Photographers who work from a copying stand, close to the ground or against a wall cannot get an eye behind a reflex camera. They need a right-angle viewfinder magnifier: a small sight that fits behind the camera's eyepiece and shows the focusing screen from above or from either side, upright and the right way round. Wearers of glasses want to set it to their own eyesight. Both settings must stay put when the hand leaves them.

It slides into the camera's ISO 518 accessory shoe: a channel 18.6 mm wide and at least 2.0 mm high, with lips 12.5 mm apart. The round flash contact, 5 mm across on the centreline and ending 12 mm from the front, must not be touched. The channel's mid-height lies 24 mm above the eyepiece's axis. The eyepiece frame stands 7 mm behind the shoe's rear edge, and the eyepoint lies 10 to 13 mm behind the frame. The screen spans 19° from centre to corner.

We are an optical-instrument firm with turning, milling, presswork, finishing and assembly. Local suppliers cast, forge, mould, extrude, etch, weld, plate, grind glass and sell standard hardware.

| Need | Target or limit |
|---|---|
| Turn of the view | 90° ±0.5° |
| Magnification | 0.85 to 1.15 |
| View with a 3 mm pupil at the eyecup | Whole screen |
| Eyesight setting | At least −4 to +4 dioptres, in under one turn |
| Viewing direction | Any angle round a full circle |
| Torque to change direction | 0.05 to 0.15 N m |
| Push on the eyecup toward the camera | 30 N |
| Eyesight control forced against its end | 0.1 N m |
| Length, shoe fitting to eyecup | 110 mm |
| Mass | 150 g |
| Use | −10 to +40 °C, dry, dusty |
| Volume | 6,000 a year |
| Factory cost, with tooling share | €60 |

# The design

**What the brief comes down to**

Two cases set the strength. A 30 N push at the eyecup's lip, about 71 mm from the incoming light's axis, bends everything back to the shoe. Twisting the setting ring against its end with 0.1 N m loads the focusing drive. The rest is about carrying a wide view through a small instrument and holding two settings by friction.

**1. A telescope, because a mirror shows too little**

A bare mirror is cheapest. But even with only 50 mm from camera to eye, a 12 mm window shows atan(6/50) = 7° to each side, not 19°. It also reverses the view. I use a telescope that re-forms the camera's eyepoint at the eyecup. An Amici roof prism turns the light by 90° and erects the image in one piece of glass.

**2. Focal lengths of 23.0 and 24.3 mm**

Their ratio gives 0.95×. A 40 mm eyepiece would be easier to correct, but it lengthens the barrel by about 15.7 mm. The finder is 95.6 mm long, so it would reach 111 mm and break the limit.

A thick meniscus and a cemented doublet sit before the fold. A condenser, a biconcave field lens and a biconvex eye lens follow it. The field stop is a 14.5 mm lip in the barrel, 3.5 mm behind the condenser, so dust on that glass is out of focus.

**3. The body turns about the incoming light**

The head stays on the camera, and the prism body swivels under it. The head's furthest corner sweeps less than √(17.2² + 16.4²) = 23.8 mm. The barrel's collar starts at 25.6 mm, so the circle is free.

- A hollow brass spigot, 16.94 mm across, runs in a 17 mm bore.
- Above its flange the spigot goes on for 0.5 mm, at the same diameter, into a 17 mm recess in the head plate. The plate's edge fits a milled rebate in the head, with 0.03 mm of room all round. These two fits centre the objective over the swivel; the countersunk screws only clamp.
- A brass nut tightens against the spigot's end. This leaves 3.6 − 2.75 − 2 × 0.2 = 0.45 mm for a wave washer that is 0.95 mm high when free.
- With solid washers only, the ±0.02 mm on each of the two lengths would decide between loose and locked. Here it changes a 0.5 mm squeeze by 0.04 mm.
- The washer's force is an estimated 34 N. Over two greased faces at 9.4 mm radius, with friction of 0.12 to 0.17, that drags with 2 × 34 × 9.4 × 0.12 to 0.17 = 77 to 109 N mm. The barrel's weight needs about 28 N mm (estimate).

**4. Eyesight setting without a turning eyepiece**

One dioptre takes 24.3²/1000 = 0.59 mm, so eight need 4.7 mm. An eyepiece screwed in on a 0.5 mm thread would need over nine turns.

Instead, a ring with two helical tracks of 10 mm lead drives two pins through straight slots in the barrel. The cell slides 7.2 mm without turning, in 360 × 7.2/10 = 259° of ring. That is about 12 dioptres, and the slot ends are the stops. A wave washer and grease add drag: about 6 N × 13.9 mm × 0.12 = 10 N mm, against 0.2 N mm from the eyepiece's weight, so the setting stays put.

**5. Brass for the shoe bracket, aluminium for the other large parts**

- The foot is 18.4 × 1.9 mm. At the shoe's mouth the push gives 30 × 94.6 = 2,840 N mm, over 18.4 × 1.9²/6 = 11.1 mm³: 256 MPa.
- Beside the 12 mm window, stress could reach about 370 MPa if the plate bears on the head only at its free edge. Aluminium 6061-T6 yields near 276 MPa; hard-rolled C260 brass yields above 400.
- Two embossed rails of 0.05 mm and 0.01 mm of chrome a side bring the foot to 1.97 mm.
- Mass rules out brass for the large turned parts. The dioptre ring holds about 5,300 mm³, so brass would add 31 g to a 130 g finder.

**6. Where the cost aim decides**

Milling the head and the prism housing from solid would take long machine time on two hollow, many-sided shapes. At 6,000 a year I have them die-cast in A380, and machine only seats, bearing faces and threads. All screws are M1.6. The three lenses behind the fold share one diameter, and one retaining ring serves in two places.

**7. Making**

| Pieces | Process | What it asks |
|---|---|---|
| Head, prism body, cover | Die-cast, machined where needed, painted | Walls of 1.3 to 3 mm, 1 to 1.5° of draft, a slide for the barrel's bore; the head's rebate milled in one clamping with the objective's thread, and kept free of paint |
| Bracket | Pierced, embossed, blanked and bent from strip; chromed | Inside bend radius of 3.5 mm, holes clear of the bend |
| Head plate, thrust washers | Blanked from strip; the plate's edge and recess then milled | One thickness of strip for each; the plate's edge and recess cut in one clamping |
| Barrel, rings, cells, spacer, retainers | Turned 6061, black anodised | Seats reached from an end; running diameters cut together |
| Spigot, nut | Turned C360 brass, blackened | Thrust faces cut in one chucking, and with them the spigot's diameter on both sides of its flange |
| Drive pins | Cold-headed steel, thread rolled | Plain round steps |
| Prism holder | Moulded black polycarbonate | Ledge, face and key in one piece; 0.5° of draft |
| Grip, eyecup | Pressed EPDM | An eyecup bead that strips off the core |

Bought: prism, lenses, wave washers, countersunk screws and grub screws. Lenses get 0.06 mm of room in their bores. Over 30 K an 18.5 mm aluminium bore shrinks only about 0.01 mm more than the glass.

**8. Assembly**

1. Load the field lens, spacer, eye lens and retainer into the eyepiece cell.
2. Load the condenser and its retainer into the barrel.
3. Bond the prism into its holder, and the doublet and meniscus into the objective cell, with flexible cement.
4. Screw the spigot to the head plate, and the plate into the head.
5. Pass the spigot through the body with greased washers. Tighten the nut home and lacquer it.
6. Slide in the prism holder, key in keyway, and bond it. Screw in the barrel and lock it.
7. Insert the eyepiece cell, and screw the pins in through the slots.
8. Wind the dioptre ring over the pins. Add its wave washer and the end ring, and set three grub screws to 0.03 N m.
9. Screw the objective cell in or out, by up to 1.5 mm, until mid-travel is zero dioptres. Lock it and cover it with the bracket.
10. Fit the cover, the grip and the eyecup.

**9. Check against the brief**

| Target | Verdict |
|---|---|
| 90° ±0.5° | 90° as drawn, but missed at worst tolerances. With countersunk screws alone to centre the head plate, their 0.25 mm of play and the swivel's 0.03 mm, over the 30 mm focal length of the two lenses in the head, would make 0.53°. So the spigot fits a recess in the plate, and the plate a rebate in the head. The drawn plays of plate, spigot, swivel, lenses and prism holder are 0.04 + 0.03 + 0.03 + 0.07 + 0.05 = 0.22 mm, or 0.42°. The plate's 0.03 mm counts across its corners. The lenses have 0.03 mm each, but the front one is negative, at about −43 mm: it counts 30/43 = 0.7 times and the doublet 1.7 times, and opposite shifts add up. The eyepiece cell adds 0.03 mm, and its lenses 0.6 and 1.6 times 0.03 mm: 0.096 mm over 24.3 mm, or 0.23°. With 0.95 × 0.42° that makes 0.63°, before the threads of the objective cell and the barrel, the machining, and the prism's own seat and angles. The fits must be closer, or the prism holder needs room to be set on a collimator before bonding |
| Magnification | Met: 0.95, within 0.85 to 1.15 |
| Whole screen at the eyecup | To be tested. Estimated full at the lip; with the eye 3 mm inside it the corners keep about 78 % of their light |
| −4 to +4 dioptres, under one turn | Met: about −6.5 to +5.5, in 259° |
| Any direction | Met: 360°, no stop |
| 0.05 to 0.15 N m | To be tested: 0.08 to 0.11 nominal, close to both limits at worst tolerances |
| 30 N push | To be tested: 256 MPa in the foot, up to about 370 beside the window; the swivel tilts until its wave washer is flat |
| 0.1 N m at the setting's end | To be tested: about 250 MPa at the pins' thread root if both bear, but 500 if only one does, too much for C10C. They need a harder steel, or proof that they share |
| Shoe | Met: 18.42 mm wide in 18.6, 1.97 mm over the rails in 2.0, slot clear of the contact (6.2 mm over 5, 12.8 mm deep over 12). The foot's middle is 23.95 mm above the axis, for 24; the head stops 0.2 mm off the eyepiece frame, with its entrance pupil 10.2 mm behind that, for 10 to 13 |
| Length | Met: 70.7 + 24.9 = 95.6 mm, under 110 |
| Mass | Met: 130 g, under 150 |
| −10 to +40 °C, dust | To be tested, with both drags at −10 °C, where grease stiffens; the swivel's overlap hinders dust, not water |
| 6,000 a year | Not shown: the processes suit 500 a month, but the hours of turning and assembly have to be worked out |
| €60 | Not costed; castings, common screws and shared parts serve it, but suppliers' prices and machine times must be added up before release |

Trade-offs I accept, except the foot's missing spring, which is still open:

- The light path narrows to 9 mm in the nut and 2 × 7/√3 = 8.1 mm at the prism's entry. A 10 mm entry would need that face 8.7 mm from the fold instead of 7.
- The screen's corners show an estimated 7 % of distortion and some colour, and are less sharp at strong eyesight settings.
- The foot has no spring, so a shoe without springs will not hold it. This one stays open: the buyer has yet to say whether such shoes must be served; if so, the foot needs its own spring.
- The swivel nut sits behind the bonded prism holder, which makes it hard to service.

design.py (build123d, millimetres) builds the pieces and their assembly, and ends with product, the parts list, where each made piece names the folder of its shop programs. Its other words: bodies: what moves as one, the first standing still; joins: how the copies of a body hold; joints: a tree, each at 0 in the pose drawn; holds_by: the pair that keeps a setting, or hand, or load; stops: copies that meet at the end of a range; couples: gears, screws, belts and cables; order: each copy with the way it comes from, and how far; show: about six seconds of the product at work; yearly: how many are made in a year; spec: the ratings, loads, sizes and flows of such a product; lead: screwed in along its way; tolerances: datums, sizes and fits that matter, by piece.

FILE: design.py
"""The finder's own frame has its origin where the two optical axes cross:
light comes down z, and the barrel points to -x."""
from collections import namedtuple
from math import cos, pi, radians, sin, sqrt, tan

from build123d import *


# Optics: a telescope of 0.95 x, folded by a roof prism; it takes in a screen of 19 degrees from centre to corner
# Its exit pupil lies at the eyecup's lip, 10 past the eye lens; its entrance pupil 10 under the head's top, at the camera's eyepoint
# Each "at" and ..._AT is measured along the light from the fold. A radius is + if its centre lies toward the eye
Lens = namedtuple("Lens", "at radii thick glass d clear_d")  # first vertex, curves, thickness on the axis, glass, seat, aperture
CROWN, FLINT, PRISM_GLASS = "N-LAK14", "N-SF6", "N-BAK4"
OBJECTIVE_D, APERTURE, LENS_D, LENS_CLEAR_D = 11, 10, 18.5, 16.5
FRONT_LENS = Lens(-30.9, (-8.1, -14.5), (6.1,), (CROWN,), OBJECTIVE_D, APERTURE)  # a thick meniscus that flattens the field
OBJECTIVE = Lens(-20.5, (72, 22, -21), (1.2, 2.4), (FLINT, CROWN), OBJECTIVE_D, APERTURE)
CONDENSER = Lens(23.7, (29.5, -29.5), (5.5,), (CROWN,), LENS_D, LENS_CLEAR_D)  # gathers the field into the eyepiece
FIELD_LENS = Lens(52, (-250, 27), (1.4,), (CROWN,), LENS_D, LENS_CLEAR_D)  # with the eye lens, an eyepiece of focal length 24.3
EYE_LENS = Lens(54.8, (15.3, -30.5), (5.8,), (CROWN,), LENS_D, LENS_CLEAR_D)
PRISM_ENTRY, PRISM_EXIT, PRISM_HALF, PRISM_CLEAR_D = 7, 9.5, 5.5, 10.6  # its two faces from the fold
IMAGE_AT, STOP_D, STOP_T = 32.7, 14.5, 0.4  # the field stop is a lip in the barrel
STROKE = 7.2  # of the eyepiece, for -6.5 to +5.5 dioptres


def sag(r, d):
    return r * (1 - sqrt(1 - (d / 2 / r) ** 2))


def seats(lens):
    """Where a lens's two faces cross its aperture: there its shoulder, spacer or retainer bears."""
    return [round(lens.at + z + sag(r, lens.clear_d), 2) for z, r in ((0, lens.radii[0]), (sum(lens.thick), lens.radii[-1]))]


# Fits and fasteners
PLAY, EDGE, FINE = 0.06, 0.2, 0.5  # off the shaft, edge break, pitch of the optical threads
SCREW_D, SCREW_PITCH, SCREW_CLEAR_D, SCREW_HEAD_D, SINK_D = 1.6, 0.35, 1.8, 3, 3.6
SCREW_SINK = 0.05  # heads lie just under the face
SHORT_SCREW_L, LONG_SCREW_L, GRUB_L, TAP_DEPTH = 4, 5, 2.5, 4.2
RELIEF_W, RELIEF_DEPTH, RUN_OUT = 1.2, 0.4, 0.8  # behind a thread
NOTCH_W, NOTCH_DEPTH = 1, 0.5  # for a spanner

# Prism body and cover
DRAFT = 1.5
WALL, CAST_R = 1.5, 0.6
FRONT, BACK, TOP, SEAM, BELLY_R = -25.6, 7.5, 12.5, 4.4, 15.3
HALF_W = BELLY_R / cos(radians(DRAFT)) + SEAM * tan(radians(DRAFT))
NOSE, NOSE_HALF_W, NOSE_R = 12.8, 6.5, 6
BACK_R, FRONT_R, TOP_R, SHOULDER_R, SHOULDER_END, BLEND_END = 3, 0.6, 0.7, 3, -17.7, -14.4
GROOVE_X, GROOVE_Y, GROOVE_PITCH, GROOVE_L, GROOVE_W, GROOVE_DEPTH = -21.3, 8.7, 2.3, 5.6, 1, 0.4
SLOPE, SLOPE_X, SLOPE_R = 40, 7, 2.8
SLOPE_CROWN = 2.5
COVER_SCREW_X, COVER_SCREW_Z = (-14.6, 0), 1
COVER_SCREW_Y = HALF_W - (SEAM - COVER_SCREW_Z) * tan(radians(DRAFT))
COVER_SCREWS = [Pos(x, side * COVER_SCREW_Y, COVER_SCREW_Z) * Rot(-side * 90, 0, 0)
                for side in (-1, 1) for x in COVER_SCREW_X]
CEILING, BOSS_L, LUG_L, LUG_Y, LUG_BOTTOM, COVER_GAP = 10.1, 6.8, 4.6, 11, -1.3, 0.12
NECK_THREAD_D, NECK_TAP_DEPTH, NECK_BORE_DEPTH, SEAT_D = 22, 4.6, 5.5, 20
WELL_D, SEAM_BEVEL = 21, 0.2
WELL_DEPTH, SWIVEL_D, SWIVEL_L, PAD_D, PAD_STOCK = 0.7, 17, 2.75, 23, 0.35  # the swivel's bearing, faced at both ends
PAD_Z = TOP - WELL_DEPTH - SWIVEL_L

# Prism holder: a key sets its roll, and the prism stands on its ledge, against its face
HOLDER_FLANGE_D, HOLDER_FLANGE_T, HOLDER_SEAT_L, HOLDER_GAP = 21.2, 1.5, 1.4, 0.1
HOLDER_W, HOLDER_H, CHEEK_L, HOLDER_DRAFT = 14.2, 13.6, 7, 0.5
HOLDER_MOUTH_D, HOLDER_WAIST_D = 17.6, 12.5  # it flares with the light
KEY_W, KEY_H, KEYWAY_R = 2.5, 0.5, 0.8
GATE_FLAT = 0.5  # a flat on the flange keeps the gate's vestige clear of the body's bore
GATE_Y = HOLDER_FLANGE_D / 2 - GATE_FLAT
HOLDER_X = FRONT + NECK_BORE_DEPTH
HOLDER_FACE = -PRISM_EXIT - HOLDER_X

# Head and its plate
HEAD_X0, HEAD_X1, HEAD_W, HEAD_Z, HEAD_H = -8.1, 17.2, 32.8, 13.6, 23.2
HEAD_RADII, HEAD_BEVEL, HEAD_EDGE_R = (2.8, 1.2), 2.8, 0.5
HEAD_DRAFT = 1
HEAD_WALL, HEAD_ROOF, HEAD_INNER_R, HEAD_POST, POST_INSET, POST_R = 1.3, 3, 1, 5.7, 3.9, 1.5
PLATE_Z = 12.8
PLATE_T, PLATE_GAP, PLATE_HOLE_D = 2, PLAY / 2, 9.5  # the plate's edge centres it in the rebate
REBATE_WALL = HEAD_WALL - 0.2  # the rebate is milled out of the cast wall
REBATE = PLATE_Z + PLATE_T - HEAD_Z
PLATE_SCREWS = [(x, side * (HEAD_W / 2 - POST_INSET)) for x in (HEAD_X0 + POST_INSET, HEAD_X1 - POST_INSET) for side in (-1, 1)]
OBJECTIVE_THREAD_D, OBJECTIVE_THREAD_L = 13, 4  # the cell is screwed up to 1.5 in or out to set zero dioptres
OBJECTIVE_BOSS_D, OBJECTIVE_BOSS_L = 16.2, 6
OBJECTIVE_CELL_D, OBJECTIVE_CELL_Z, OBJECTIVE_CELL_L = 12.4, 16.6, 16.6
OBJECTIVE_SEAT, FRONT_LENS_SEAT = -seats(OBJECTIVE)[0] - OBJECTIVE_CELL_Z, -seats(FRONT_LENS)[1] - OBJECTIVE_CELL_Z

# Bracket; the foot fits the ISO 518 shoe, a channel of 18.6 x 2.0, whose springs press on it
FOOT_W, BRACKET_T, FOOT_L = 18.4, 1.9, 18  # the strip is ordered +0 / -0.04 thick
BRACKET_X0, FOOT_X, BEND_R, SHOULDER_W, SHOULDER_H = -7.8, 23, 3.5, 24, 9.1
FORK_W, FORK_L, WINDOW_D, CORNER_R, NOTCH_R = 6.2, 12.8, 12, 1.2, 0.5
RAIL_AT, RAIL_L, RAIL_W, RAIL_H = 10, 8, 2, 0.05  # embossed along both prongs, they bring the plated foot to just under the shoe's height
RAIL_Y = 6.7  # set in from the edges
BRACKET_SCREWS = [(x, y) for x in (-5, 6.5) for y in (-6.6, 6.6)]
BRACKET_Z = HEAD_Z + HEAD_H - BRACKET_T
WIDEN_X = HEAD_X1 + 0.4

# Swivel: the nut is tightened against the spigot's end, which fixes the wave washer's gap; all its faces are greased
FLANGE_D = WELL_D - 0.6
WASHER_T, WASHER_HOLE_D, SWIVEL_GAP = 0.2, SWIVEL_D + 0.1, 0.45
GAP_TOLERANCE = 0.02  # on the two lengths that set this gap: the spigot's journal and the body's bearing
SPIGOT_MOUTH_D, SPIGOT_MOUTH_L, SPIGOT_SCREW_R, SPIGOT_TAP_DEPTH = 11.6, 1.2, 7, 3.1
NUT_THREAD_D, NUT_THREAD_L, NUT_BORE_D, NUT_T, NUT_L = 11, 3.1, 9, 1, 5.1
SPANNER_D, SPANNER_HOLES = 1.5, [(-7.2, 0), (7.2, 0)]
SWIVEL_WAVE_T, SWIVEL_WAVES, SWIVEL_FREE = 0.35, 3, 0.95  # presses with 34 N for 0.1 N m, and takes no set when flat
SPIGOT_Z, THRUST_R = PAD_Z - WASHER_T - SWIVEL_GAP, (WASHER_HOLE_D + FLANGE_D) / 4
REGISTER_L, REGISTER_GAP = 0.5, 0.1  # the spigot goes on above its flange, into a recess that centres it in the plate; the flange bears
SPIGOT_L, FLANGE_T = PLATE_Z + REGISTER_L - SPIGOT_Z, PLATE_Z - (TOP - WELL_DEPTH + WASHER_T)
SPIGOT_SCREWS = [(SPIGOT_SCREW_R * cos(a), SPIGOT_SCREW_R * sin(a)) for a in (0, 2 * pi / 3, 4 * pi / 3)]
PLATE_SEATS = [Pos(x, y, PLATE_T) for x, y in SPIGOT_SCREWS] + [Pos(x, y) * Rot(180, 0, 0) for x, y in PLATE_SCREWS]

# Barrel, dioptre ring and eyepiece
NECK_D, NECK_L = 27.6, 3.6
JOURNAL_D, SLIDE_D, BARREL_STUB = 24, 21, 3.8
CONDENSER_SEAT, SLIDE_END = seats(CONDENSER)[1] + FRONT, IMAGE_AT + STOP_T / 2 + FRONT
RING_D, RING_L, RING_CHAMFER, RING_AT = 31, 25.7, 0.5, NECK_L - FRONT
GRIP_D, GRIP_L, GRIP_START, RIBS, RIB_GAP, RIB_DEPTH = 32, 17, 6.8, 68, 0.7, 0.35
GRIP_SEAT_D, GRIP_STRETCH = 29.6, 0.6
LEAD, TRACK_W, TRACK_D, TRACK_CHAMFER = 10, 2.5, 26.4, 0.8  # two-start helical groove, greased
DRAG_SEAT_D, DRAG_DEPTH, RING_GAP = 29, 0.5, 0.25
DRAG_D, DRAG_HOLE_D, DRAG_T, DRAG_WAVES, DRAG_FREE = 28.8, 26.6, 0.3, 3, 1.3  # the ring's wave washer presses with 6 N
END_D, END_L, END_FLANGE_T, END_GROOVE_D, END_AT = 30.2, 6.9, 1.1, 28.4, RING_AT + RING_L + RING_GAP
END_GROOVE_W = SCREW_D  # as wide as its grub screws
END_LIP_T, END_LIP_D, GRUBS = 0.7, 21, 3
END_THREAD_L, SPOUT_D = 3.2, 23.2  # the end ring is screwed home, and its grub screws bear on the spout with 0.03 N m
GRUB_Z = END_L - END_FLANGE_T - END_GROOVE_W / 2
BARREL_L, SPOUT_Z, THREAD_END = [END_AT + FRONT + z for z in (END_L - END_LIP_T, END_THREAD_L, -RUN_OUT)]
CELL_AT, CELL_L, CELL_NOSE_D = 37, 26, 20.6  # drawn at zero dioptres
CELL_GUIDE_L = 14.5
PIN_AT, PIN_D, PIN_HEAD_L, PIN_SHANK_L, PIN_NECK_D, PIN_SLOT_W = 45.7, 2.35, 2.5, 2.2, 1.37, 0.4
PIN_LEAD_D, PIN_LEAD = 1.7, 0.4  # plain mouth of the pins' holes
RETAINER_D, RETAINER_L, RETAINER_THREAD_L = 19, 3, 4.1  # one for the eyepiece, one for the condenser
CELL_SEAT, CELL_STEP = seats(FIELD_LENS)[0] - CELL_AT, (SLIDE_D - PLAY - CELL_NOSE_D) / 2
SPACER_AT = seats(FIELD_LENS)[1]
SPACER_L = seats(EYE_LENS)[0] - SPACER_AT
TURN = 360 * STROKE / LEAD
GRUB_HOLES = [Rot(0, 0, 360 * k / GRUBS) * Pos(0, -END_GROOVE_D / 2, GRUB_Z) * Rot(90, 0, 0) for k in range(GRUBS)]
PIN_HOLES = [Rot(0, 0, a) * Pos((SLIDE_D - PLAY) / 2, 0, PIN_AT - CELL_AT) * Rot(0, 90, 0) for a in (0, 180)]

# Eyecup; its bead and channel take the end ring's groove and flange
LIP_D, LIP_T, FLARE_D, COLLAR_D, COLLAR_Z, CUP_H = 43, 1.6, 41.2, 34.4, 7.6, 13
CUP_WALL, CUP_MOUTH, BEAD_D, BEAD_T, CHANNEL_W = 1.5, 1.8, END_GROOVE_D - 0.6, 1.4, 1.2

TILT, REST_X, REST_Z = 14, 13.6, 19.8
POSE = Pos(REST_X, 0, REST_Z) * Rot(0, TILT, 0)
CUT, OVER = Mode.SUBTRACT, Rot(180, 0, 0)


def step(d, z0, z1, mode=Mode.ADD):
    """A round step, or a bore, about z."""
    with Locations((0, 0, (z0 + z1) / 2)):
        Cylinder(d / 2, abs(z1 - z0), mode=mode)


def rims(part, *places):
    """The circular edges at the given (diameter, z)."""
    circles = part.edges().filter_by(GeomType.CIRCLE)
    return [e for e in circles for d, z in places if abs(2 * e.radius - d) + abs(e.arc_center.Z - z) < 0.01]


def spanner_notches(z):
    with Locations((0, 0, z)):
        Box(2 * RETAINER_D, NOTCH_W, 2 * NOTCH_DEPTH, mode=CUT)


def screw_seats(*places):
    with Locations(*places):
        CounterSinkHole(SCREW_CLEAR_D / 2, SINK_D / 2, PLATE_T, 90)


def body_plan(start, inset=0):
    """The outline at the seam, from x = start to the nose."""
    with BuildSketch() as plan:
        half = [(start - inset, HALF_W), (BACK, HALF_W), (NOSE, NOSE_HALF_W)]
        Polygon(*[(x, -y) for x, y in half], *half[::-1], align=None)
        fillet(plan.vertices().group_by(Axis.X)[1], BACK_R)
        fillet(plan.vertices().group_by(Axis.X)[-1], NOSE_R)
        if inset:
            offset(amount=-inset)
    return Pos(0, 0, SEAM) * plan.sketch


def trough(inset):
    """The round belly with its drafted sides, as a bar along x."""
    r, a = BELLY_R - inset, radians(DRAFT)
    y, low = r / cos(a) + SEAM * tan(a), (r * cos(a), -r * sin(a))
    with BuildPart() as bar:
        with BuildSketch(Plane.YZ):
            with BuildLine():
                Polyline((-low[0], low[1]), (-y, SEAM), (y, SEAM), low)
                ThreePointArc(low, (0, -r), (-low[0], low[1]))
            make_face()
        extrude(amount=-2 * FRONT, both=True)
    return bar.part


def body_room():
    """The hollow of the body, behind the barrel's boss."""
    return extrude(body_plan(FRONT + BOSS_L, WALL), CEILING - SEAM, dir=(0, 0, 1), taper=DRAFT)


def make_body(machined=True):
    with BuildPart() as hanging:  # barrel boss, screw lugs and the swivel's pad
        with BuildSketch(Plane.XY.offset(CEILING)):
            with Locations((FRONT, 0)):
                Rectangle(2 * BOSS_L + 2 * (CEILING - SEAM) * tan(radians(DRAFT)), 4 * HALF_W)
        extrude(amount=-CEILING - BELLY_R, taper=DRAFT)
        with BuildSketch(Plane.XY.offset(CEILING)):
            with Locations([(x, side * (LUG_Y + LUG_L)) for x in COVER_SCREW_X for side in (-1, 1)]):
                RectangleRounded(LUG_L + 1, 2 * LUG_L, 1)
        extrude(amount=LUG_BOTTOM - CEILING, taper=DRAFT)
        with BuildSketch(Plane.XY.offset(CEILING)):
            Circle(PAD_D / 2)
            with Locations((-LUG_L, 0)):
                Rectangle(PAD_D, 2 * HALF_W, align=(Align.MIN, Align.CENTER))
        extrude(amount=PAD_Z - PAD_STOCK - CEILING, taper=DRAFT)
    room, inner = body_room() - hanging.part, hanging.part & trough(WALL + COVER_GAP)
    pad = room.edges().filter_by_position(Axis.Z, PAD_Z - PAD_STOCK - 0.01, PAD_Z - PAD_STOCK + 0.01)
    room = fillet(room.edges().group_by(Axis.Z)[-1] + pad, CAST_R)
    with BuildPart() as body:
        extrude(body_plan(BLEND_END - 1), TOP - SEAM, dir=(0, 0, 1), taper=DRAFT)
        split(bisect_by=Plane.YZ.offset(BLEND_END))
        fillet(body.edges().group_by(Axis.Z)[-1].sort_by(Axis.X)[1:], TOP_R)
        small = body.faces().sort_by(Axis.X)[0]
        with BuildSketch(Plane.YZ.offset(SHOULDER_END), mode=Mode.PRIVATE) as section:
            with Locations((0, SEAM)):
                Trapezoid(2 * HALF_W, TOP - SEAM, 90 - DRAFT, align=(Align.CENTER, Align.MIN))
            fillet(section.vertices().group_by(Axis.Y)[-1], SHOULDER_R)
        loft([small, section.sketch.face()], ruled=True)
        extrude(section.sketch, FRONT - SHOULDER_END, dir=(1, 0, 0))
        fillet(body.faces().sort_by(Axis.X)[0].edges().sort_by(Axis.Z)[1:], FRONT_R)
        add(room, mode=CUT)
        add(inner.split(Plane.YZ.offset(FRONT)))
        with BuildSketch(Plane.XY.offset(TOP)):
            with Locations((GROOVE_X, -GROOVE_Y), (GROOVE_X, GROOVE_Y)), GridLocations(0, GROOVE_PITCH, 1, 3):
                SlotOverall(GROOVE_L, GROOVE_W)
        extrude(amount=-GROOVE_DEPTH, mode=CUT)
        if machined:
            step(WELL_D, TOP - WELL_DEPTH, TOP, CUT)
            step(SWIVEL_D, PAD_Z, TOP, CUT)
            step(WELL_D, PAD_Z - PAD_STOCK - CAST_R, PAD_Z, CUT)
            with Locations(Plane.YZ.offset(FRONT)):
                step(NECK_THREAD_D, 0, NECK_TAP_DEPTH, CUT)
                step(NECK_THREAD_D - FINE, 0, NECK_BORE_DEPTH, CUT)
                step(SEAT_D, 0, BOSS_L + 1, CUT)
            with BuildSketch(Plane.XY.offset(KEY_H - SEAT_D / 2)), Locations((HOLDER_X - KEYWAY_R, 0)):
                RectangleRounded(BOSS_L, KEY_W, KEYWAY_R, align=(Align.MIN, Align.CENTER))
            extrude(amount=-BELLY_R, mode=CUT)
            with Locations(COVER_SCREWS):
                Hole(SCREW_D / 2, LONG_SCREW_L)
    return body.part


def cover_form(inset=0):
    """The cover's outside, or with an inset its hollow."""
    back = Plane((SLOPE_X, 0, 0), x_dir=(0, 1, 0), z_dir=(cos(radians(SLOPE)), 0, sin(radians(SLOPE))))
    crown_r = (BELLY_R**2 + SLOPE_CROWN**2) / (2 * SLOPE_CROWN)
    belly, plan = trough(inset), body_plan(FRONT - 4 * inset, inset)
    with BuildPart() as form:
        extrude(plan, SEAM + BELLY_R + 1, dir=(0, 0, -1), taper=DRAFT)
        add(belly, mode=Mode.INTERSECT)
        with Locations(back), Locations((0, crown_r - SLOPE_CROWN)):
            Cylinder(crown_r - inset, -4 * FRONT, mode=Mode.INTERSECT)
        crown = form.faces().filter_by(GeomType.CYLINDER).sort_by(lambda f: f.radius or 0)[-1]
        fillet(crown.edges(), SLOPE_R - inset)
        if not inset:
            fillet(form.faces().sort_by(Axis.X)[0].edges().sort_by(Axis.Z)[:-1], FRONT_R)
    return form.part


def make_cover(machined=True):
    outside, hollow = cover_form(), cover_form(WALL)
    with BuildPart() as cover:
        add(outside)
        chamfer(cover.edges().group_by(Axis.Z)[-1], SEAM_BEVEL)
        add(hollow, mode=CUT)
        if machined:
            screw_seats(*COVER_SCREWS)
    return cover.part


def head_plan(inset=0):
    with BuildSketch() as plan:
        with Locations(((HEAD_X0 + HEAD_X1) / 2, 0)):
            Rectangle(HEAD_X1 - HEAD_X0 - 2 * inset, HEAD_W - 2 * inset)
        for end, r in zip((0, -1), HEAD_RADII):
            fillet(plan.vertices().group_by(Axis.X)[end], max(r - inset, HEAD_INNER_R))
    return plan.sketch


def head_room():
    """The hollow of the head: a rebate for the plate, and a pocket between four posts, round the objective's boss."""
    plan = head_plan(HEAD_WALL)
    with BuildPart() as room:
        with BuildSketch(Plane.XY.offset(REBATE)):
            with Locations(((HEAD_X0 + HEAD_X1) / 2, 0)):
                Rectangle(HEAD_X1 - HEAD_X0 - 2 * HEAD_WALL, HEAD_W - 2 * HEAD_POST)
                Rectangle(HEAD_X1 - HEAD_X0 - 2 * HEAD_POST, HEAD_W - 2 * HEAD_WALL)
        extrude(amount=HEAD_H - BRACKET_T - HEAD_ROOF - REBATE, taper=DRAFT)
        fillet(room.edges().group_by(Axis.Z)[1], POST_R)
        with BuildSketch(Plane.XY.offset(HEAD_H - BRACKET_T - OBJECTIVE_BOSS_L)):
            SlotCenterPoint((HEAD_X0, 0), (0, 0), OBJECTIVE_BOSS_D)
        extrude(amount=OBJECTIVE_BOSS_L, taper=-DRAFT, mode=CUT)
        fillet(room.edges().group_by(Axis.Z)[-1], CAST_R)
        extrude(plan, REBATE)
    return room.part

def make_head(machined=True):
    plan, rebate, room = head_plan(), head_plan(REBATE_WALL), head_room()
    with BuildPart() as head:
        extrude(plan, HEAD_H, taper=HEAD_DRAFT)
        edge = HEAD_W / 2 - HEAD_H * tan(radians(HEAD_DRAFT)) - HEAD_BEVEL
        for side in (-1, 1):
            split(bisect_by=Plane((0, side * edge, HEAD_H), z_dir=(0, -side, -1)))
        fillet([e for e in head.edges() if e.bounding_box().min.Z > HEAD_H - 2 * HEAD_BEVEL], HEAD_EDGE_R)
        with Locations((0, 0, HEAD_H)):
            Box(2 * HEAD_W, FOOT_W + 0.3, 2 * BRACKET_T, mode=CUT)
        add(room, mode=CUT)
        if machined:
            extrude(rebate, REBATE, mode=CUT)
            step(OBJECTIVE_THREAD_D, HEAD_H - BRACKET_T - OBJECTIVE_BOSS_L - 2 * FINE, HEAD_H, CUT)
            with Locations([(x, y, HEAD_H - BRACKET_T) for x, y in BRACKET_SCREWS]):
                Hole(SCREW_D / 2, HEAD_ROOF + 1)
            with Locations([(x, y, REBATE) for x, y in PLATE_SCREWS]):
                Hole(SCREW_D / 2, TAP_DEPTH)
    return head.part


def make_head_plate():
    plan = head_plan(REBATE_WALL + PLATE_GAP)
    with BuildPart() as plate:
        extrude(plan, PLATE_T)
        Hole(PLATE_HOLE_D / 2)
        step(SWIVEL_D, 0, REGISTER_L + REGISTER_GAP, CUT)
        screw_seats(*PLATE_SEATS)
    return plate.part

def make_bracket():
    tip = SHOULDER_H + FOOT_L
    with BuildPart() as bracket:
        with BuildSketch(Plane.XZ) as side:
            Polygon((BRACKET_X0, 0), (FOOT_X + BRACKET_T, 0), (FOOT_X + BRACKET_T, tip), (FOOT_X, tip),
                    (FOOT_X, BRACKET_T), (BRACKET_X0, BRACKET_T), align=None)
            fillet(side.vertices().sort_by_distance((FOOT_X, BRACKET_T))[0], BEND_R)
            fillet(side.vertices().sort_by_distance((FOOT_X + BRACKET_T, 0))[0], BEND_R + BRACKET_T)
        extrude(amount=SHOULDER_W / 2, both=True)
        for x, mode in ((FOOT_X, Mode.ADD), (FOOT_X + BRACKET_T, CUT)):
            with BuildSketch(Plane.YZ.offset(x - RAIL_H)), Locations((0, SHOULDER_H + RAIL_AT)), GridLocations(2 * RAIL_Y, 0, 2, 1):
                RectangleRounded(RAIL_W, RAIL_L, NOTCH_R)
            extrude(amount=RAIL_H, taper=-45, mode=mode)
        with BuildSketch() as plan:
            with Locations((BRACKET_X0, 0)):
                RectangleRounded(2 * FOOT_X, FOOT_W, NOTCH_R, align=(Align.MIN, Align.CENTER))
            with Locations((WIDEN_X, 0)):
                RectangleRounded(FOOT_X, SHOULDER_W, CORNER_R, align=(Align.MIN, Align.CENTER))
            fillet([v for v in plan.vertices() if abs(v.X - WIDEN_X) + abs(abs(v.Y) - FOOT_W / 2) < 0.01], NOTCH_R)
            Circle(WINDOW_D / 2, mode=CUT)
        extrude(amount=tip, mode=Mode.INTERSECT)
        with BuildSketch(Plane.YZ) as foot:
            RectangleRounded(SHOULDER_W, 2 * SHOULDER_H, CORNER_R)
            Rectangle(FOOT_W, 2 * tip)
            with Locations((0, tip)):
                SlotOverall(2 * FORK_L, FORK_W, rotation=90, mode=CUT)
            fillet(foot.vertices().group_by(Axis.Y)[-1], CORNER_R)
            fillet([v for v in foot.vertices() if abs(v.Y - SHOULDER_H) + abs(abs(v.X) - FOOT_W / 2) < 0.01], NOTCH_R)
        extrude(amount=2 * FOOT_X, both=True, mode=Mode.INTERSECT)
        screw_seats(*[(x, y, BRACKET_T) for x, y in BRACKET_SCREWS])
    return bracket.part


def make_spigot():
    with BuildPart() as spigot:
        step(SWIVEL_D - PLAY, 0, SPIGOT_L)
        step(FLANGE_D, SPIGOT_L - REGISTER_L - FLANGE_T, SPIGOT_L - REGISTER_L)
        Hole(NUT_THREAD_D / 2)
        step(SPIGOT_MOUTH_D, 0, SPIGOT_MOUTH_L, CUT)
        chamfer(rims(spigot, (SWIVEL_D - PLAY, 0), (FLANGE_D, SPIGOT_L - REGISTER_L), (SWIVEL_D - PLAY, SPIGOT_L)), EDGE / 2)
        with Locations([(x, y, SPIGOT_L) for x, y in SPIGOT_SCREWS]):
            Hole(SCREW_D / 2, SPIGOT_TAP_DEPTH)
    return spigot.part


def make_swivel_nut():
    """A flanged sleeve that screws into the spigot."""
    with BuildPart() as nut:
        step(FLANGE_D, 0, NUT_T)
        step(NUT_THREAD_D, 0, NUT_L)
        Hole(NUT_BORE_D / 2)
        chamfer(rims(nut, (NUT_THREAD_D, NUT_L)), EDGE)
        with Locations(SPANNER_HOLES):
            Hole(SPANNER_D / 2)
    return nut.part


def make_thrust_washer():
    with BuildPart() as washer:
        step(FLANGE_D, 0, WASHER_T)
        Hole(WASHER_HOLE_D / 2)
    return washer.part


def make_wave_washer(hole_d, d, t, waves, free):
    """Drawn at its free height about z = 0, so that it reaches into the two faces that it presses."""
    turns = [k * pi / (4 * waves) for k in range(8 * waves)]
    rails = [Edge.make_spline([(r * cos(a), r * sin(a), ((free - t) * cos(waves * a) - t) / 2) for a in turns], periodic=True)
             for r in (hole_d / 2, d / 2)]
    with BuildPart() as washer:
        add(Solid.extrude(Face.make_surface_from_curves(*rails), (0, 0, t)))
    return washer.part


def make_objective_cell():
    top = OBJECTIVE_CELL_L
    with BuildPart() as cell:
        step(OBJECTIVE_CELL_D, 0, top)
        step(OBJECTIVE_THREAD_D, top - OBJECTIVE_THREAD_L, top)
        Hole(APERTURE / 2)
        step(OBJECTIVE_D, 0, OBJECTIVE_SEAT, CUT)
        step(OBJECTIVE_D, FRONT_LENS_SEAT, top, CUT)
        chamfer(rims(cell, (OBJECTIVE_THREAD_D, top)), EDGE)
        spanner_notches(top)
    return cell.part


def make_lens(lens):
    """Its first vertex lies at the origin, and light runs along z. A hollow face ends in a flat land."""
    d, t, rim = lens.d - PLAY, sum(lens.thick), []
    with BuildPart() as blank:
        with BuildSketch(Plane.XZ):
            with BuildLine():
                for z, r, hollow in ((0, lens.radii[0], lens.radii[0] < 0), (t, lens.radii[-1], lens.radii[-1] > 0)):
                    face_d = lens.clear_d if hollow else d
                    rim.append((d / 2, z + sag(r, face_d)))
                    face = RadiusArc((0, z), (face_d / 2, z + sag(r, face_d)), -r)
                    if hollow:
                        Line(face @ 1, rim[-1])
                Line(*rim)
                Line((0, 0), (0, t))
            make_face()
        revolve(axis=Axis.Z)
        chamfer(rims(blank, *[(d, z) for _, z in rim]), EDGE / 2)
    return blank.part


def make_prism():
    """An Amici roof prism; its sides and its foot are ground flat for the holder."""
    with BuildPart() as prism:
        with Locations((-PRISM_EXIT, 0, PRISM_ENTRY)):
            Box(PRISM_EXIT + PRISM_HALF, 2 * PRISM_HALF, PRISM_ENTRY + PRISM_HALF, align=(Align.MIN, Align.CENTER, Align.MAX))
        for lean in (-sqrt(2), sqrt(2)):
            split(bisect_by=Plane((0, 0, 0), z_dir=(-1, lean, 1)))
    return prism.part


def holder_bore():
    cone = Cone(HOLDER_MOUTH_D / 2, PRISM_CLEAR_D / 2, HOLDER_FACE + HOLDER_FLANGE_T, mode=Mode.PRIVATE)
    return Pos(0, 0, (HOLDER_FACE - HOLDER_FLANGE_T) / 2) * cone


def make_prism_holder():
    """z points from the barrel's seat to the prism, and y toward the head."""
    face, seat_d = HOLDER_FACE, SEAT_D - HOLDER_GAP
    with BuildPart() as holder:
        step(HOLDER_FLANGE_D, -HOLDER_FLANGE_T, 0)
        split(bisect_by=Plane.XZ.offset(-GATE_Y))
        step(seat_d, 0, HOLDER_SEAT_L)
        Box(KEY_W - HOLDER_GAP, SEAT_D / 2 + KEY_H, HOLDER_SEAT_L, align=(Align.CENTER, Align.MAX, Align.MIN))
        with Locations((0, 0, (HOLDER_SEAT_L + face) / 2)):
            Cone(seat_d / 2, HOLDER_WAIST_D / 2, face - HOLDER_SEAT_L)
        with BuildSketch(Plane.XY.offset(HOLDER_SEAT_L)):
            RectangleRounded(HOLDER_W, HOLDER_H, 1)
        extrude(amount=face + CHEEK_L - HOLDER_SEAT_L, taper=HOLDER_DRAFT)
        with BuildSketch(Plane.XY.offset(face)), Locations((0, -PRISM_HALF)):
            Rectangle(2 * PRISM_HALF + HOLDER_GAP, HOLDER_H, align=(Align.CENTER, Align.MIN))
        extrude(amount=CHEEK_L, taper=-HOLDER_DRAFT, mode=CUT)
        add(holder_bore(), mode=CUT)
    return holder.part


def make_barrel():
    with BuildPart() as barrel:
        step(NECK_THREAD_D, -BARREL_STUB, -RELIEF_W)
        step(NECK_THREAD_D - 2 * RELIEF_DEPTH, -RELIEF_W, 0)
        step(NECK_D, 0, NECK_L)
        step(JOURNAL_D - PLAY, NECK_L, THREAD_END)
        step(JOURNAL_D, THREAD_END, SPOUT_Z)
        step(SPOUT_D, SPOUT_Z, BARREL_L)
        Hole(STOP_D / 2)
        step(RETAINER_D, -BARREL_STUB, RETAINER_THREAD_L - BARREL_STUB, CUT)
        step(LENS_D, -BARREL_STUB, CONDENSER_SEAT, CUT)
        step(LENS_CLEAR_D, CONDENSER_SEAT, SLIDE_END - STOP_T, CUT)
        step(SLIDE_D, SLIDE_END, BARREL_L, CUT)
        chamfer(rims(barrel, (NECK_THREAD_D, -BARREL_STUB), (NECK_D, 0), (NECK_D, NECK_L), (JOURNAL_D, SPOUT_Z),
                     (SPOUT_D, BARREL_L), (SLIDE_D, BARREL_L)), EDGE)
        with BuildSketch(Plane.YZ):
            with Locations((0, PIN_AT + FRONT)):
                SlotCenterToCenter(STROKE, TRACK_W, rotation=90)
        extrude(amount=JOURNAL_D, both=True, mode=CUT)
    return barrel.part


def make_dioptre_ring():
    with BuildPart() as track:
        with BuildSketch(Plane.XZ):
            with Locations((TRACK_D / 2, 0)):
                Rectangle(2, TRACK_W, align=(Align.MAX, Align.CENTER))
        sweep(path=Edge.make_helix(LEAD, LEAD, TRACK_D / 2), is_frenet=True)
    with BuildPart() as ring:
        step(RING_D, 0, GRIP_START)
        step(GRIP_SEAT_D, 0, RING_L)
        step(RING_D, GRIP_START + GRIP_L, RING_L)
        Hole(JOURNAL_D / 2)
        step(DRAG_SEAT_D, RING_L - DRAG_DEPTH, RING_L, CUT)
        chamfer(rims(ring, (RING_D, 0)), RING_CHAMFER)
        chamfer(rims(ring, (RING_D, RING_L)), EDGE)
        chamfer(rims(ring, (JOURNAL_D, 0), (JOURNAL_D, RING_L - DRAG_DEPTH)), TRACK_CHAMFER)
        for k in range(-5, 2):
            add(Pos(0, 0, PIN_AT - RING_AT + k * LEAD / 2) * track.part, mode=CUT)
    return ring.part


def make_grip():
    with BuildPart() as grip:
        with BuildSketch():
            Circle(GRIP_D / 2)
            Circle((GRIP_SEAT_D - GRIP_STRETCH) / 2, mode=CUT)
            with PolarLocations(GRIP_D / 2 - RIB_DEPTH, RIBS):
                Polygon((0, 0), (2 * RIB_DEPTH, -RIB_GAP), (2 * RIB_DEPTH, RIB_GAP), align=None, mode=CUT)
        extrude(amount=GRIP_L)
    return grip.part


def make_end_ring():
    groove = GRUB_Z - END_GROOVE_W / 2
    with BuildPart() as ring:
        step(END_D, 0, groove)
        step(END_GROOVE_D, 0, END_L)
        step(END_D, END_L - END_FLANGE_T, END_L)
        Hole(END_LIP_D / 2)
        step(JOURNAL_D - FINE, 0, END_L - END_LIP_T, CUT)
        step(JOURNAL_D, 0, END_THREAD_L + RUN_OUT, CUT)
        chamfer(rims(ring, (END_D, 0), (END_D, END_L)), EDGE)
        with Locations(GRUB_HOLES):
            Hole(SCREW_D / 2, GRUB_L + EDGE)
    return ring.part


def make_eyepiece_cell():
    with BuildPart() as cell:
        step(SLIDE_D - PLAY, 0, CELL_GUIDE_L)
        step(CELL_NOSE_D, 0, CELL_L)
        Hole(LENS_CLEAR_D / 2)
        step(LENS_D, CELL_SEAT, CELL_L, CUT)
        step(RETAINER_D, CELL_L - RETAINER_THREAD_L, CELL_L, CUT)
        chamfer(rims(cell, (SLIDE_D - PLAY, 0), (CELL_NOSE_D, CELL_L)), EDGE)
        chamfer(rims(cell, (SLIDE_D - PLAY, CELL_GUIDE_L)), CELL_STEP - 0.01)
        with Locations(PIN_HOLES):
            CounterBoreHole(SCREW_D / 2, PIN_LEAD_D / 2, PIN_LEAD, PIN_SHANK_L + 1)
    return cell.part


def make_spacer():
    with BuildPart() as spacer:
        step(LENS_D - 2 * PLAY, 0, SPACER_L)
        Hole(LENS_CLEAR_D / 2)
    return spacer.part


def make_retainer():
    with BuildPart() as retainer:
        step(RETAINER_D, 0, RETAINER_L)
        Hole(LENS_CLEAR_D / 2)
        chamfer(rims(retainer, (RETAINER_D, 0)), EDGE)
        spanner_notches(RETAINER_L)
    return retainer.part


def make_drive_pin():
    with BuildPart() as pin:
        step(SCREW_D, -PIN_SHANK_L, -SCREW_PITCH)
        step(PIN_NECK_D, -PIN_SHANK_L, 0)
        step(PIN_D, 0, PIN_HEAD_L)
        with Locations((0, 0, PIN_HEAD_L)):
            Box(2 * PIN_D, PIN_SLOT_W, 2 * PIN_SLOT_W, mode=CUT)
    return pin.part


def make_eyecup():
    mouth = CUP_H - CUP_MOUTH
    bead, channel = mouth - BEAD_T, mouth - BEAD_T - CHANNEL_W
    with BuildPart() as cup:
        with BuildSketch(Plane.XZ) as section:
            outside = [(LIP_D, 0), (LIP_D, LIP_T), (FLARE_D, LIP_T), (COLLAR_D + 0.8, COLLAR_Z), (COLLAR_D, COLLAR_Z), (COLLAR_D, CUP_H)]
            socket = [(END_D + CUP_MOUTH, CUP_H), (END_D, CUP_H - CUP_MOUTH / 2), (END_D, mouth),
                      (BEAD_D, mouth), (BEAD_D, bead), (END_D, bead), (END_D, channel)]
            inside = [(BEAD_D, channel), (BEAD_D, channel - 1), (COLLAR_D - 2 * CUP_WALL, COLLAR_Z - 1), (FLARE_D - CUP_WALL, 0)]
            Polygon(*[(d / 2, z) for d, z in outside + socket + inside], align=None)
            fillet(section.vertices().group_by(Axis.X)[-1], 0.7)
            fillet(section.vertices().group_by(Axis.Y)[-1].sort_by(Axis.X)[-1], 0.5)
        revolve(axis=Axis.Z)
    return cup.part


def make_screw(length):
    """ISO 7046 countersunk cross-head screw; its origin lies on the face that it is sunk into."""
    with BuildPart() as screw:
        step(SCREW_D, -length - SCREW_SINK, -SCREW_SINK)
        step(SCREW_HEAD_D, -(SINK_D - SCREW_D) / 2, -SCREW_SINK)
        chamfer(rims(screw, (SCREW_HEAD_D, -(SINK_D - SCREW_D) / 2)), (SCREW_HEAD_D - SCREW_D) / 2 - 0.01)
        for turn in (0, 90):
            with BuildSketch(Plane.XZ.rotated((0, 0, turn))):
                Polygon((-1, 0), (-0.3, -0.8), (0.3, -0.8), (1, 0), align=None)
            extrude(amount=0.2, both=True, mode=CUT)
    return screw.part


def make_grub_screw():
    with BuildPart() as grub:
        step(SCREW_D, -GRUB_L, 0)
        chamfer(rims(grub, (SCREW_D, -GRUB_L)), EDGE)
        with BuildSketch():
            RegularPolygon(0.35, 6, major_radius=False)
        extrude(amount=-0.8, mode=CUT)
    return grub.part


def up(z, x=0, y=0):
    """A place on the swivel's side, with z toward the camera."""
    return POSE * Pos(x, y, z)


def out(at):
    """A place on the barrel's axis, with z toward the eye."""
    return POSE * Pos(-at, 0, 0) * Rot(0, -90, 0)


def seated(lens):
    """A lens in its place, before the fold or behind it."""
    return (up(-lens.at) * OVER if lens.at < 0 else out(lens.at)) * make_lens(lens)

if __name__ == "__main__":
    short_screw, long_screw, grub = make_screw(SHORT_SCREW_L), make_screw(LONG_SCREW_L), make_grub_screw()
    washer, pin, retainer = make_thrust_washer(), make_drive_pin(), make_retainer()
    grub_sink = Pos(0, 0, (SPOUT_D - END_GROOVE_D) / 2 + GRUB_L)
    assembly = Compound(children=[
        POSE * make_body(),  # Prism body-1
        POSE * make_cover(),  # Prism cover-1
        *[POSE * place * short_screw for place in COVER_SCREWS],  # Short screw
        POSE * Plane.YZ.offset(HOLDER_X).location * make_prism_holder(),  # Prism holder-1
        POSE * make_prism(),  # Roof prism-1
        up(HEAD_Z) * make_head(),  # Head-1
        up(BRACKET_Z) * make_bracket(),  # Bracket-1
        *[up(BRACKET_Z + BRACKET_T, x, y) * long_screw for x, y in BRACKET_SCREWS],  # Long screw
        up(PLATE_Z) * make_head_plate(),  # Head plate-1
        *[up(PLATE_Z, x, y) * OVER * long_screw for x, y in PLATE_SCREWS],  # Long screw
        up(OBJECTIVE_CELL_Z) * make_objective_cell(),  # Objective cell-1
        seated(FRONT_LENS),  # Front lens-1
        seated(OBJECTIVE),  # Objective-1
        up(SPIGOT_Z) * make_spigot(),  # Spigot-1
        *[up(PLATE_Z + PLATE_T, x, y) * short_screw for x, y in SPIGOT_SCREWS],  # Short screw
        *[up(z) * washer for z in (TOP - WELL_DEPTH, PAD_Z - WASHER_T)],  # Thrust washer
        up(SPIGOT_Z + SWIVEL_GAP / 2) * make_wave_washer(WASHER_HOLE_D, FLANGE_D, SWIVEL_WAVE_T, SWIVEL_WAVES, SWIVEL_FREE),  # Swivel wave washer-1
        up(SPIGOT_Z - NUT_T) * make_swivel_nut(),  # Swivel nut-1
        out(-FRONT) * make_barrel(),  # Barrel-1
        seated(CONDENSER),  # Condenser lens-1
        out(RING_AT) * make_dioptre_ring(),  # Dioptre ring-1
        out(RING_AT + GRIP_START) * make_grip(),  # Grip-1
        out(END_AT - (DRAG_DEPTH + RING_GAP) / 2) * make_wave_washer(DRAG_HOLE_D, DRAG_D, DRAG_T, DRAG_WAVES, DRAG_FREE),  # Ring wave washer-1
        out(END_AT) * make_end_ring(),  # End ring-1
        *[out(END_AT) * place * grub_sink * grub for place in GRUB_HOLES],  # Grub screw
        out(CELL_AT) * make_eyepiece_cell(),  # Eyepiece cell-1
        *[out(CELL_AT) * place * pin for place in PIN_HOLES],  # Drive pin
        seated(FIELD_LENS),  # Field lens-1
        out(SPACER_AT) * make_spacer(),  # Spacer-1
        seated(EYE_LENS),  # Eye lens-1
        out(seats(EYE_LENS)[1]) * retainer,  # Retainer-1
        out(seats(CONDENSER)[0]) * OVER * retainer,  # Retainer-2
        Location() * make_eyecup(),  # Eyecup-1
    ])

ORIGIN = list(POSE.position)
UP = [sin(radians(TILT)), 0, cos(radians(TILT))]
EYE = [-cos(radians(TILT)), 0, sin(radians(TILT))]
DOWN, INWARD = [-v for v in UP], [-v for v in EYE]


def copies(name, first, last):
    return [f"{name}-{k}" for k in range(first, last + 1)]


def put(names, way, travel):
    return {"put": names, "from": list(way), "travel": travel}


def thread(male, d, start, end, pitch=FINE):
    return {"male": male, "d": d, "pitch": pitch, "from": start, "to": end}


def along_z(male, d, z0, z1, pitch=FINE):
    return [thread(male, d, [0, 0, z0], [0, 0, z1], pitch)]


def made(folder, material, finish, threads=()):
    return {"folder": folder, "material": material, "finish": finish, "threads": list(threads)}

def screw(length):
    return {"bought": f"countersunk cross-head screw ISO 7046 M1.6x{length} with locking patch", "material": "steel", "finish": "blackened steel",
            "threads": along_z(True, SCREW_D, -1, -length - SCREW_SINK, SCREW_PITCH)}


def glass(name):
    return {"bought": name, "material": "glass", "finish": "clear"}


def ground(kind, lens):
    radii, thick = [" / ".join(f"{v:g}" for v in values) for values in (lens.radii, lens.thick)]
    return glass(f"{kind}, {' and '.join(lens.glass)}, {lens.d} across, radii {radii}, {thick} thick")


def wave(hole_d, d, t, waves, free):
    return {"bought": f"wave washer {hole_d:g} x {d:g} x {t}, {waves} waves, free height {free}",
            "material": "spring steel", "finish": "blackened steel", "flexible": True}


CAST, ANODISED = ("aluminium A380", "black paint"), ("aluminium 6061-T6", "black anodised")
product = {
    "name": "Right-angle camera finder",
    "yearly": 6000,
    "pieces": {
        "Prism body": made("prism_body", *CAST, [thread(False, NECK_THREAD_D, [FRONT, 0, 0], [FRONT + NECK_TAP_DEPTH, 0, 0])]),
        "Prism cover": made("prism_cover", *CAST),
        "Head": made("head", *CAST, along_z(False, OBJECTIVE_THREAD_D, HEAD_H - BRACKET_T, HEAD_H - BRACKET_T - OBJECTIVE_BOSS_L)),
        "Head plate": made("head_plate", *ANODISED),
        "Bracket": made("bracket", "brass C260", "chrome"),  # hard-rolled strip
        "Spigot": made("spigot", "brass C360", "blackened brass", along_z(False, NUT_THREAD_D, SPIGOT_MOUTH_L, SPIGOT_L)),
        "Swivel nut": made("swivel_nut", "brass C360", "blackened brass", along_z(True, NUT_THREAD_D, NUT_L, NUT_L - NUT_THREAD_L)),
        "Thrust washer": made("thrust_washer", "stainless steel 304", "stainless steel"),
        "Objective cell": made("objective_cell", *ANODISED, along_z(True, OBJECTIVE_THREAD_D, OBJECTIVE_CELL_L, OBJECTIVE_CELL_L - OBJECTIVE_THREAD_L)),
        "Prism holder": made("prism_holder", "PC", "black plastic"),
        "Barrel": made("barrel", *ANODISED, [
            *along_z(True, NECK_THREAD_D, -BARREL_STUB, -RELIEF_W), *along_z(True, JOURNAL_D, SPOUT_Z, THREAD_END),
            *along_z(False, RETAINER_D, -BARREL_STUB, RETAINER_THREAD_L - BARREL_STUB)]),
        "Dioptre ring": made("dioptre_ring", *ANODISED),
        "Grip": made("grip", "rubber EPDM", "black rubber"),
        "End ring": made("end_ring", *ANODISED, along_z(False, JOURNAL_D, 0, END_THREAD_L + RUN_OUT)),
        "Eyepiece cell": made("eyepiece_cell", *ANODISED, [
            *along_z(False, RETAINER_D, CELL_L, CELL_L - RETAINER_THREAD_L),
            *[thread(False, SCREW_D, *[list((p * Pos(0, 0, -z)).position) for z in (PIN_LEAD, PIN_SHANK_L)], SCREW_PITCH) for p in PIN_HOLES]]),
        "Spacer": made("spacer", *ANODISED),
        "Retainer": made("retainer", *ANODISED, along_z(True, RETAINER_D, 0, RETAINER_L)),
        "Drive pin": made("drive_pin", "cold-heading steel C10C", "blackened steel", along_z(True, SCREW_D, -PIN_SHANK_L, -SCREW_PITCH, SCREW_PITCH)),
        "Eyecup": made("eyecup", "rubber EPDM", "black rubber"),
        # An optical shop grinds and coats the glass: radii within 0.2 %, thicknesses within 0.05
        "Front lens": ground("meniscus lens", FRONT_LENS),
        "Objective": ground("cemented achromat", OBJECTIVE),
        "Condenser lens": ground("biconvex lens", CONDENSER),
        "Field lens": ground("biconcave lens", FIELD_LENS),
        "Eye lens": ground("biconvex lens", EYE_LENS),
        "Roof prism": glass(f"Amici roof prism, {PRISM_GLASS}, 90 degrees, {2 * PRISM_HALF:g} wide, path {PRISM_ENTRY} + {PRISM_EXIT}"),
        "Swivel wave washer": wave(WASHER_HOLE_D, FLANGE_D, SWIVEL_WAVE_T, SWIVEL_WAVES, SWIVEL_FREE),
        "Ring wave washer": wave(DRAG_HOLE_D, DRAG_D, DRAG_T, DRAG_WAVES, DRAG_FREE),
        "Short screw": screw(SHORT_SCREW_L),
        "Long screw": screw(LONG_SCREW_L),
        "Grub screw": {"bought": f"ISO4026 M1.6x{GRUB_L}", "finish": "blackened steel"},
    },
    "bodies": {
        "frame": ["Prism body-1"],
        "head": ["Head-1", "Bracket-1", "Head plate-1", "Objective cell-1", "Front lens-1", "Objective-1", "Spigot-1", "Swivel nut-1",
                 "Swivel wave washer-1", *copies("Long screw", 1, 8), *copies("Short screw", 5, 7)],
        "ring": ["Dioptre ring-1", "Grip-1"],
        "eyepiece": ["Eyepiece cell-1", "Field lens-1", "Spacer-1", "Eye lens-1", "Retainer-1", *copies("Drive pin", 1, 2)],
    },
    "joins": [
        # Glass and holder lie against their seats, and a flexible cement keeps them there
        *[[name, "Objective cell-1", "glue"] for name in ("Front lens-1", "Objective-1")],
        ["Roof prism-1", "Prism holder-1", "glue"],
        ["Prism holder-1", "Prism body-1", "glue"],
        # These pairs are held by their threads; the glue is only the lacquer that locks them
        ["Swivel nut-1", "Spigot-1", "glue"],
        ["Barrel-1", "Prism body-1", "glue"],
        ["Objective cell-1", "Head-1", "glue"],
        ["Retainer-2", "Barrel-1", "glue"],
        *[[name, "Eyepiece cell-1", "glue"] for name in ("Retainer-1", *copies("Drive pin", 1, 2))],
        *[[name, "End ring-1", "glue"] for name in copies("Grub screw", 1, GRUBS)],
        ["Grip-1", "Dioptre ring-1", "press"],
        ["Prism cover-1", "Eyecup-1", "rests"],
    ],
    "joints": [
        {"name": "swivel", "type": "hinge", "on": "frame", "moves": "head", "at": ORIGIN, "axis": UP,
         "holds_by": ["Swivel wave washer-1", "Thrust washer-2"]},
        {"name": "dioptre", "type": "hinge", "on": "frame", "moves": "ring", "at": ORIGIN, "axis": EYE, "range": [-TURN / 2, TURN / 2],
         "holds_by": ["Ring wave washer-1", "Dioptre ring-1"]},
        {"name": "focus", "type": "slide", "on": "frame", "moves": "eyepiece", "at": ORIGIN, "axis": EYE, "range": [-STROKE / 2, STROKE / 2]},
    ],
    "couples": [{"follows": "focus", "drive": "dioptre", "ratio": -LEAD / 360, "starts": 2, "between": ["Drive pin-1", "Dioptre ring-1"]}],
    "stops": [{"joint": "focus", "at": end * STROKE / 2, "between": ["Drive pin-1", "Barrel-1"]} for end in (-1, 1)],
    "order": [
        {"group": "eyepiece", "steps": [
            {"put": ["Eyepiece cell-1"]},
            *[put([name], EYE, 30) for name in ("Field lens-1", "Spacer-1", "Eye lens-1", "Retainer-1")]]},
        {"group": "barrel", "steps": [{"put": ["Barrel-1"]}, *[put([name], INWARD, 10) for name in ("Condenser lens-1", "Retainer-2")]]},
        {"group": "prism", "steps": [{"put": ["Prism holder-1"]}, put(["Roof prism-1"], UP, 15)]},
        {"group": "objective", "steps": [{"put": ["Objective cell-1"]}, put(["Objective-1"], DOWN, 10), put(["Front lens-1"], UP, 10)]},
        {"group": "plate", "steps": [{"put": ["Spigot-1"]}, put(["Head plate-1"], UP, 10), put(copies("Short screw", 5, 7), UP, 10)]},
        {"group": "head", "steps": [
            {"put": ["Head-1"]}, put(["@plate"], DOWN, 10), put(copies("Long screw", 5, 8), DOWN, 15)]},
        {"group": "finder", "steps": [
            {"put": ["Prism body-1"]}, put(["Thrust washer-1"], UP, 10), put(["@head"], UP, 10),
            *[put([name], DOWN, 30) for name in ("Thrust washer-2", "Swivel wave washer-1", "Swivel nut-1")],
            put(["@prism"], EYE, 35), put(["@barrel"], EYE, 10), put(["@eyepiece"], EYE, 35), put(["Drive pin-1"], UP, 10), put(["Drive pin-2"], DOWN, 10),
            {"put": ["Dioptre ring-1"], "path": [[2 * LEAD * v for v in EYE], [RING_L * v for v in EYE]], "lead": LEAD, "at": ORIGIN},
            put(["Ring wave washer-1"], EYE, 15), put(["End ring-1"], EYE, 15),
            *[put([f"Grub screw-{k + 1}"], Plane(out(END_AT) * place).z_dir, 6) for k, place in enumerate(GRUB_HOLES)],
            put(["@objective"], UP, 25), put(["Bracket-1"], UP, 10), put(copies("Long screw", 1, 4), UP, 10),  # the bracket covers the cell once it is set
            put(["Prism cover-1"], DOWN, 25), put(copies("Short screw", 1, 2), [0, -1, 0], 10), put(copies("Short screw", 3, 4), [0, 1, 0], 10),
            put(["Grip-1"], EYE, 30)]},
        {"put": ["Eyecup-1"]},
        put(["@finder"], [0, 0, 1], 20),
    ],
    "show": [
        {"move": {"dioptre": TURN / 2}, "seconds": 1},
        {"move": {"dioptre": -TURN / 2}, "seconds": 1.5},
        {"move": {"dioptre": 0}, "seconds": 1},
        {"move": {"swivel": 360}, "seconds": 3},
    ],
    "tolerances": {
        "Spigot": {"datums": [[0, THRUST_R, SPIGOT_L - REGISTER_L - FLANGE_T], [0, (SWIVEL_D - PLAY) / 2, SPIGOT_L / 2]],
                   "features": [{"at": [0, SPIGOT_SCREW_R, 0], "place": GAP_TOLERANCE}]},
        "Prism body": {"datums": [[0, THRUST_R, TOP - WELL_DEPTH], [0, SWIVEL_D / 2, PAD_Z + SWIVEL_L / 2], [FRONT + BOSS_L - 1, SEAT_D / 2, 0]],
                       "features": [{"at": [0, THRUST_R, PAD_Z], "place": GAP_TOLERANCE}]},
    },
    "spec": {
        "grams": 130,
        "work": [{"drive": "dioptre", "by": "finger", "out": "focus", "travel": STROKE, "newtons": 1}],
        "loads": [{"on": "Bracket-1", "newtons": 20, "way": DOWN},  # pushed into the shoe, whose own springs hold the foot
                  {"on": "End ring-1", "newtons": 30, "way": DOWN}],  # a knock on the eyepiece
    },
}
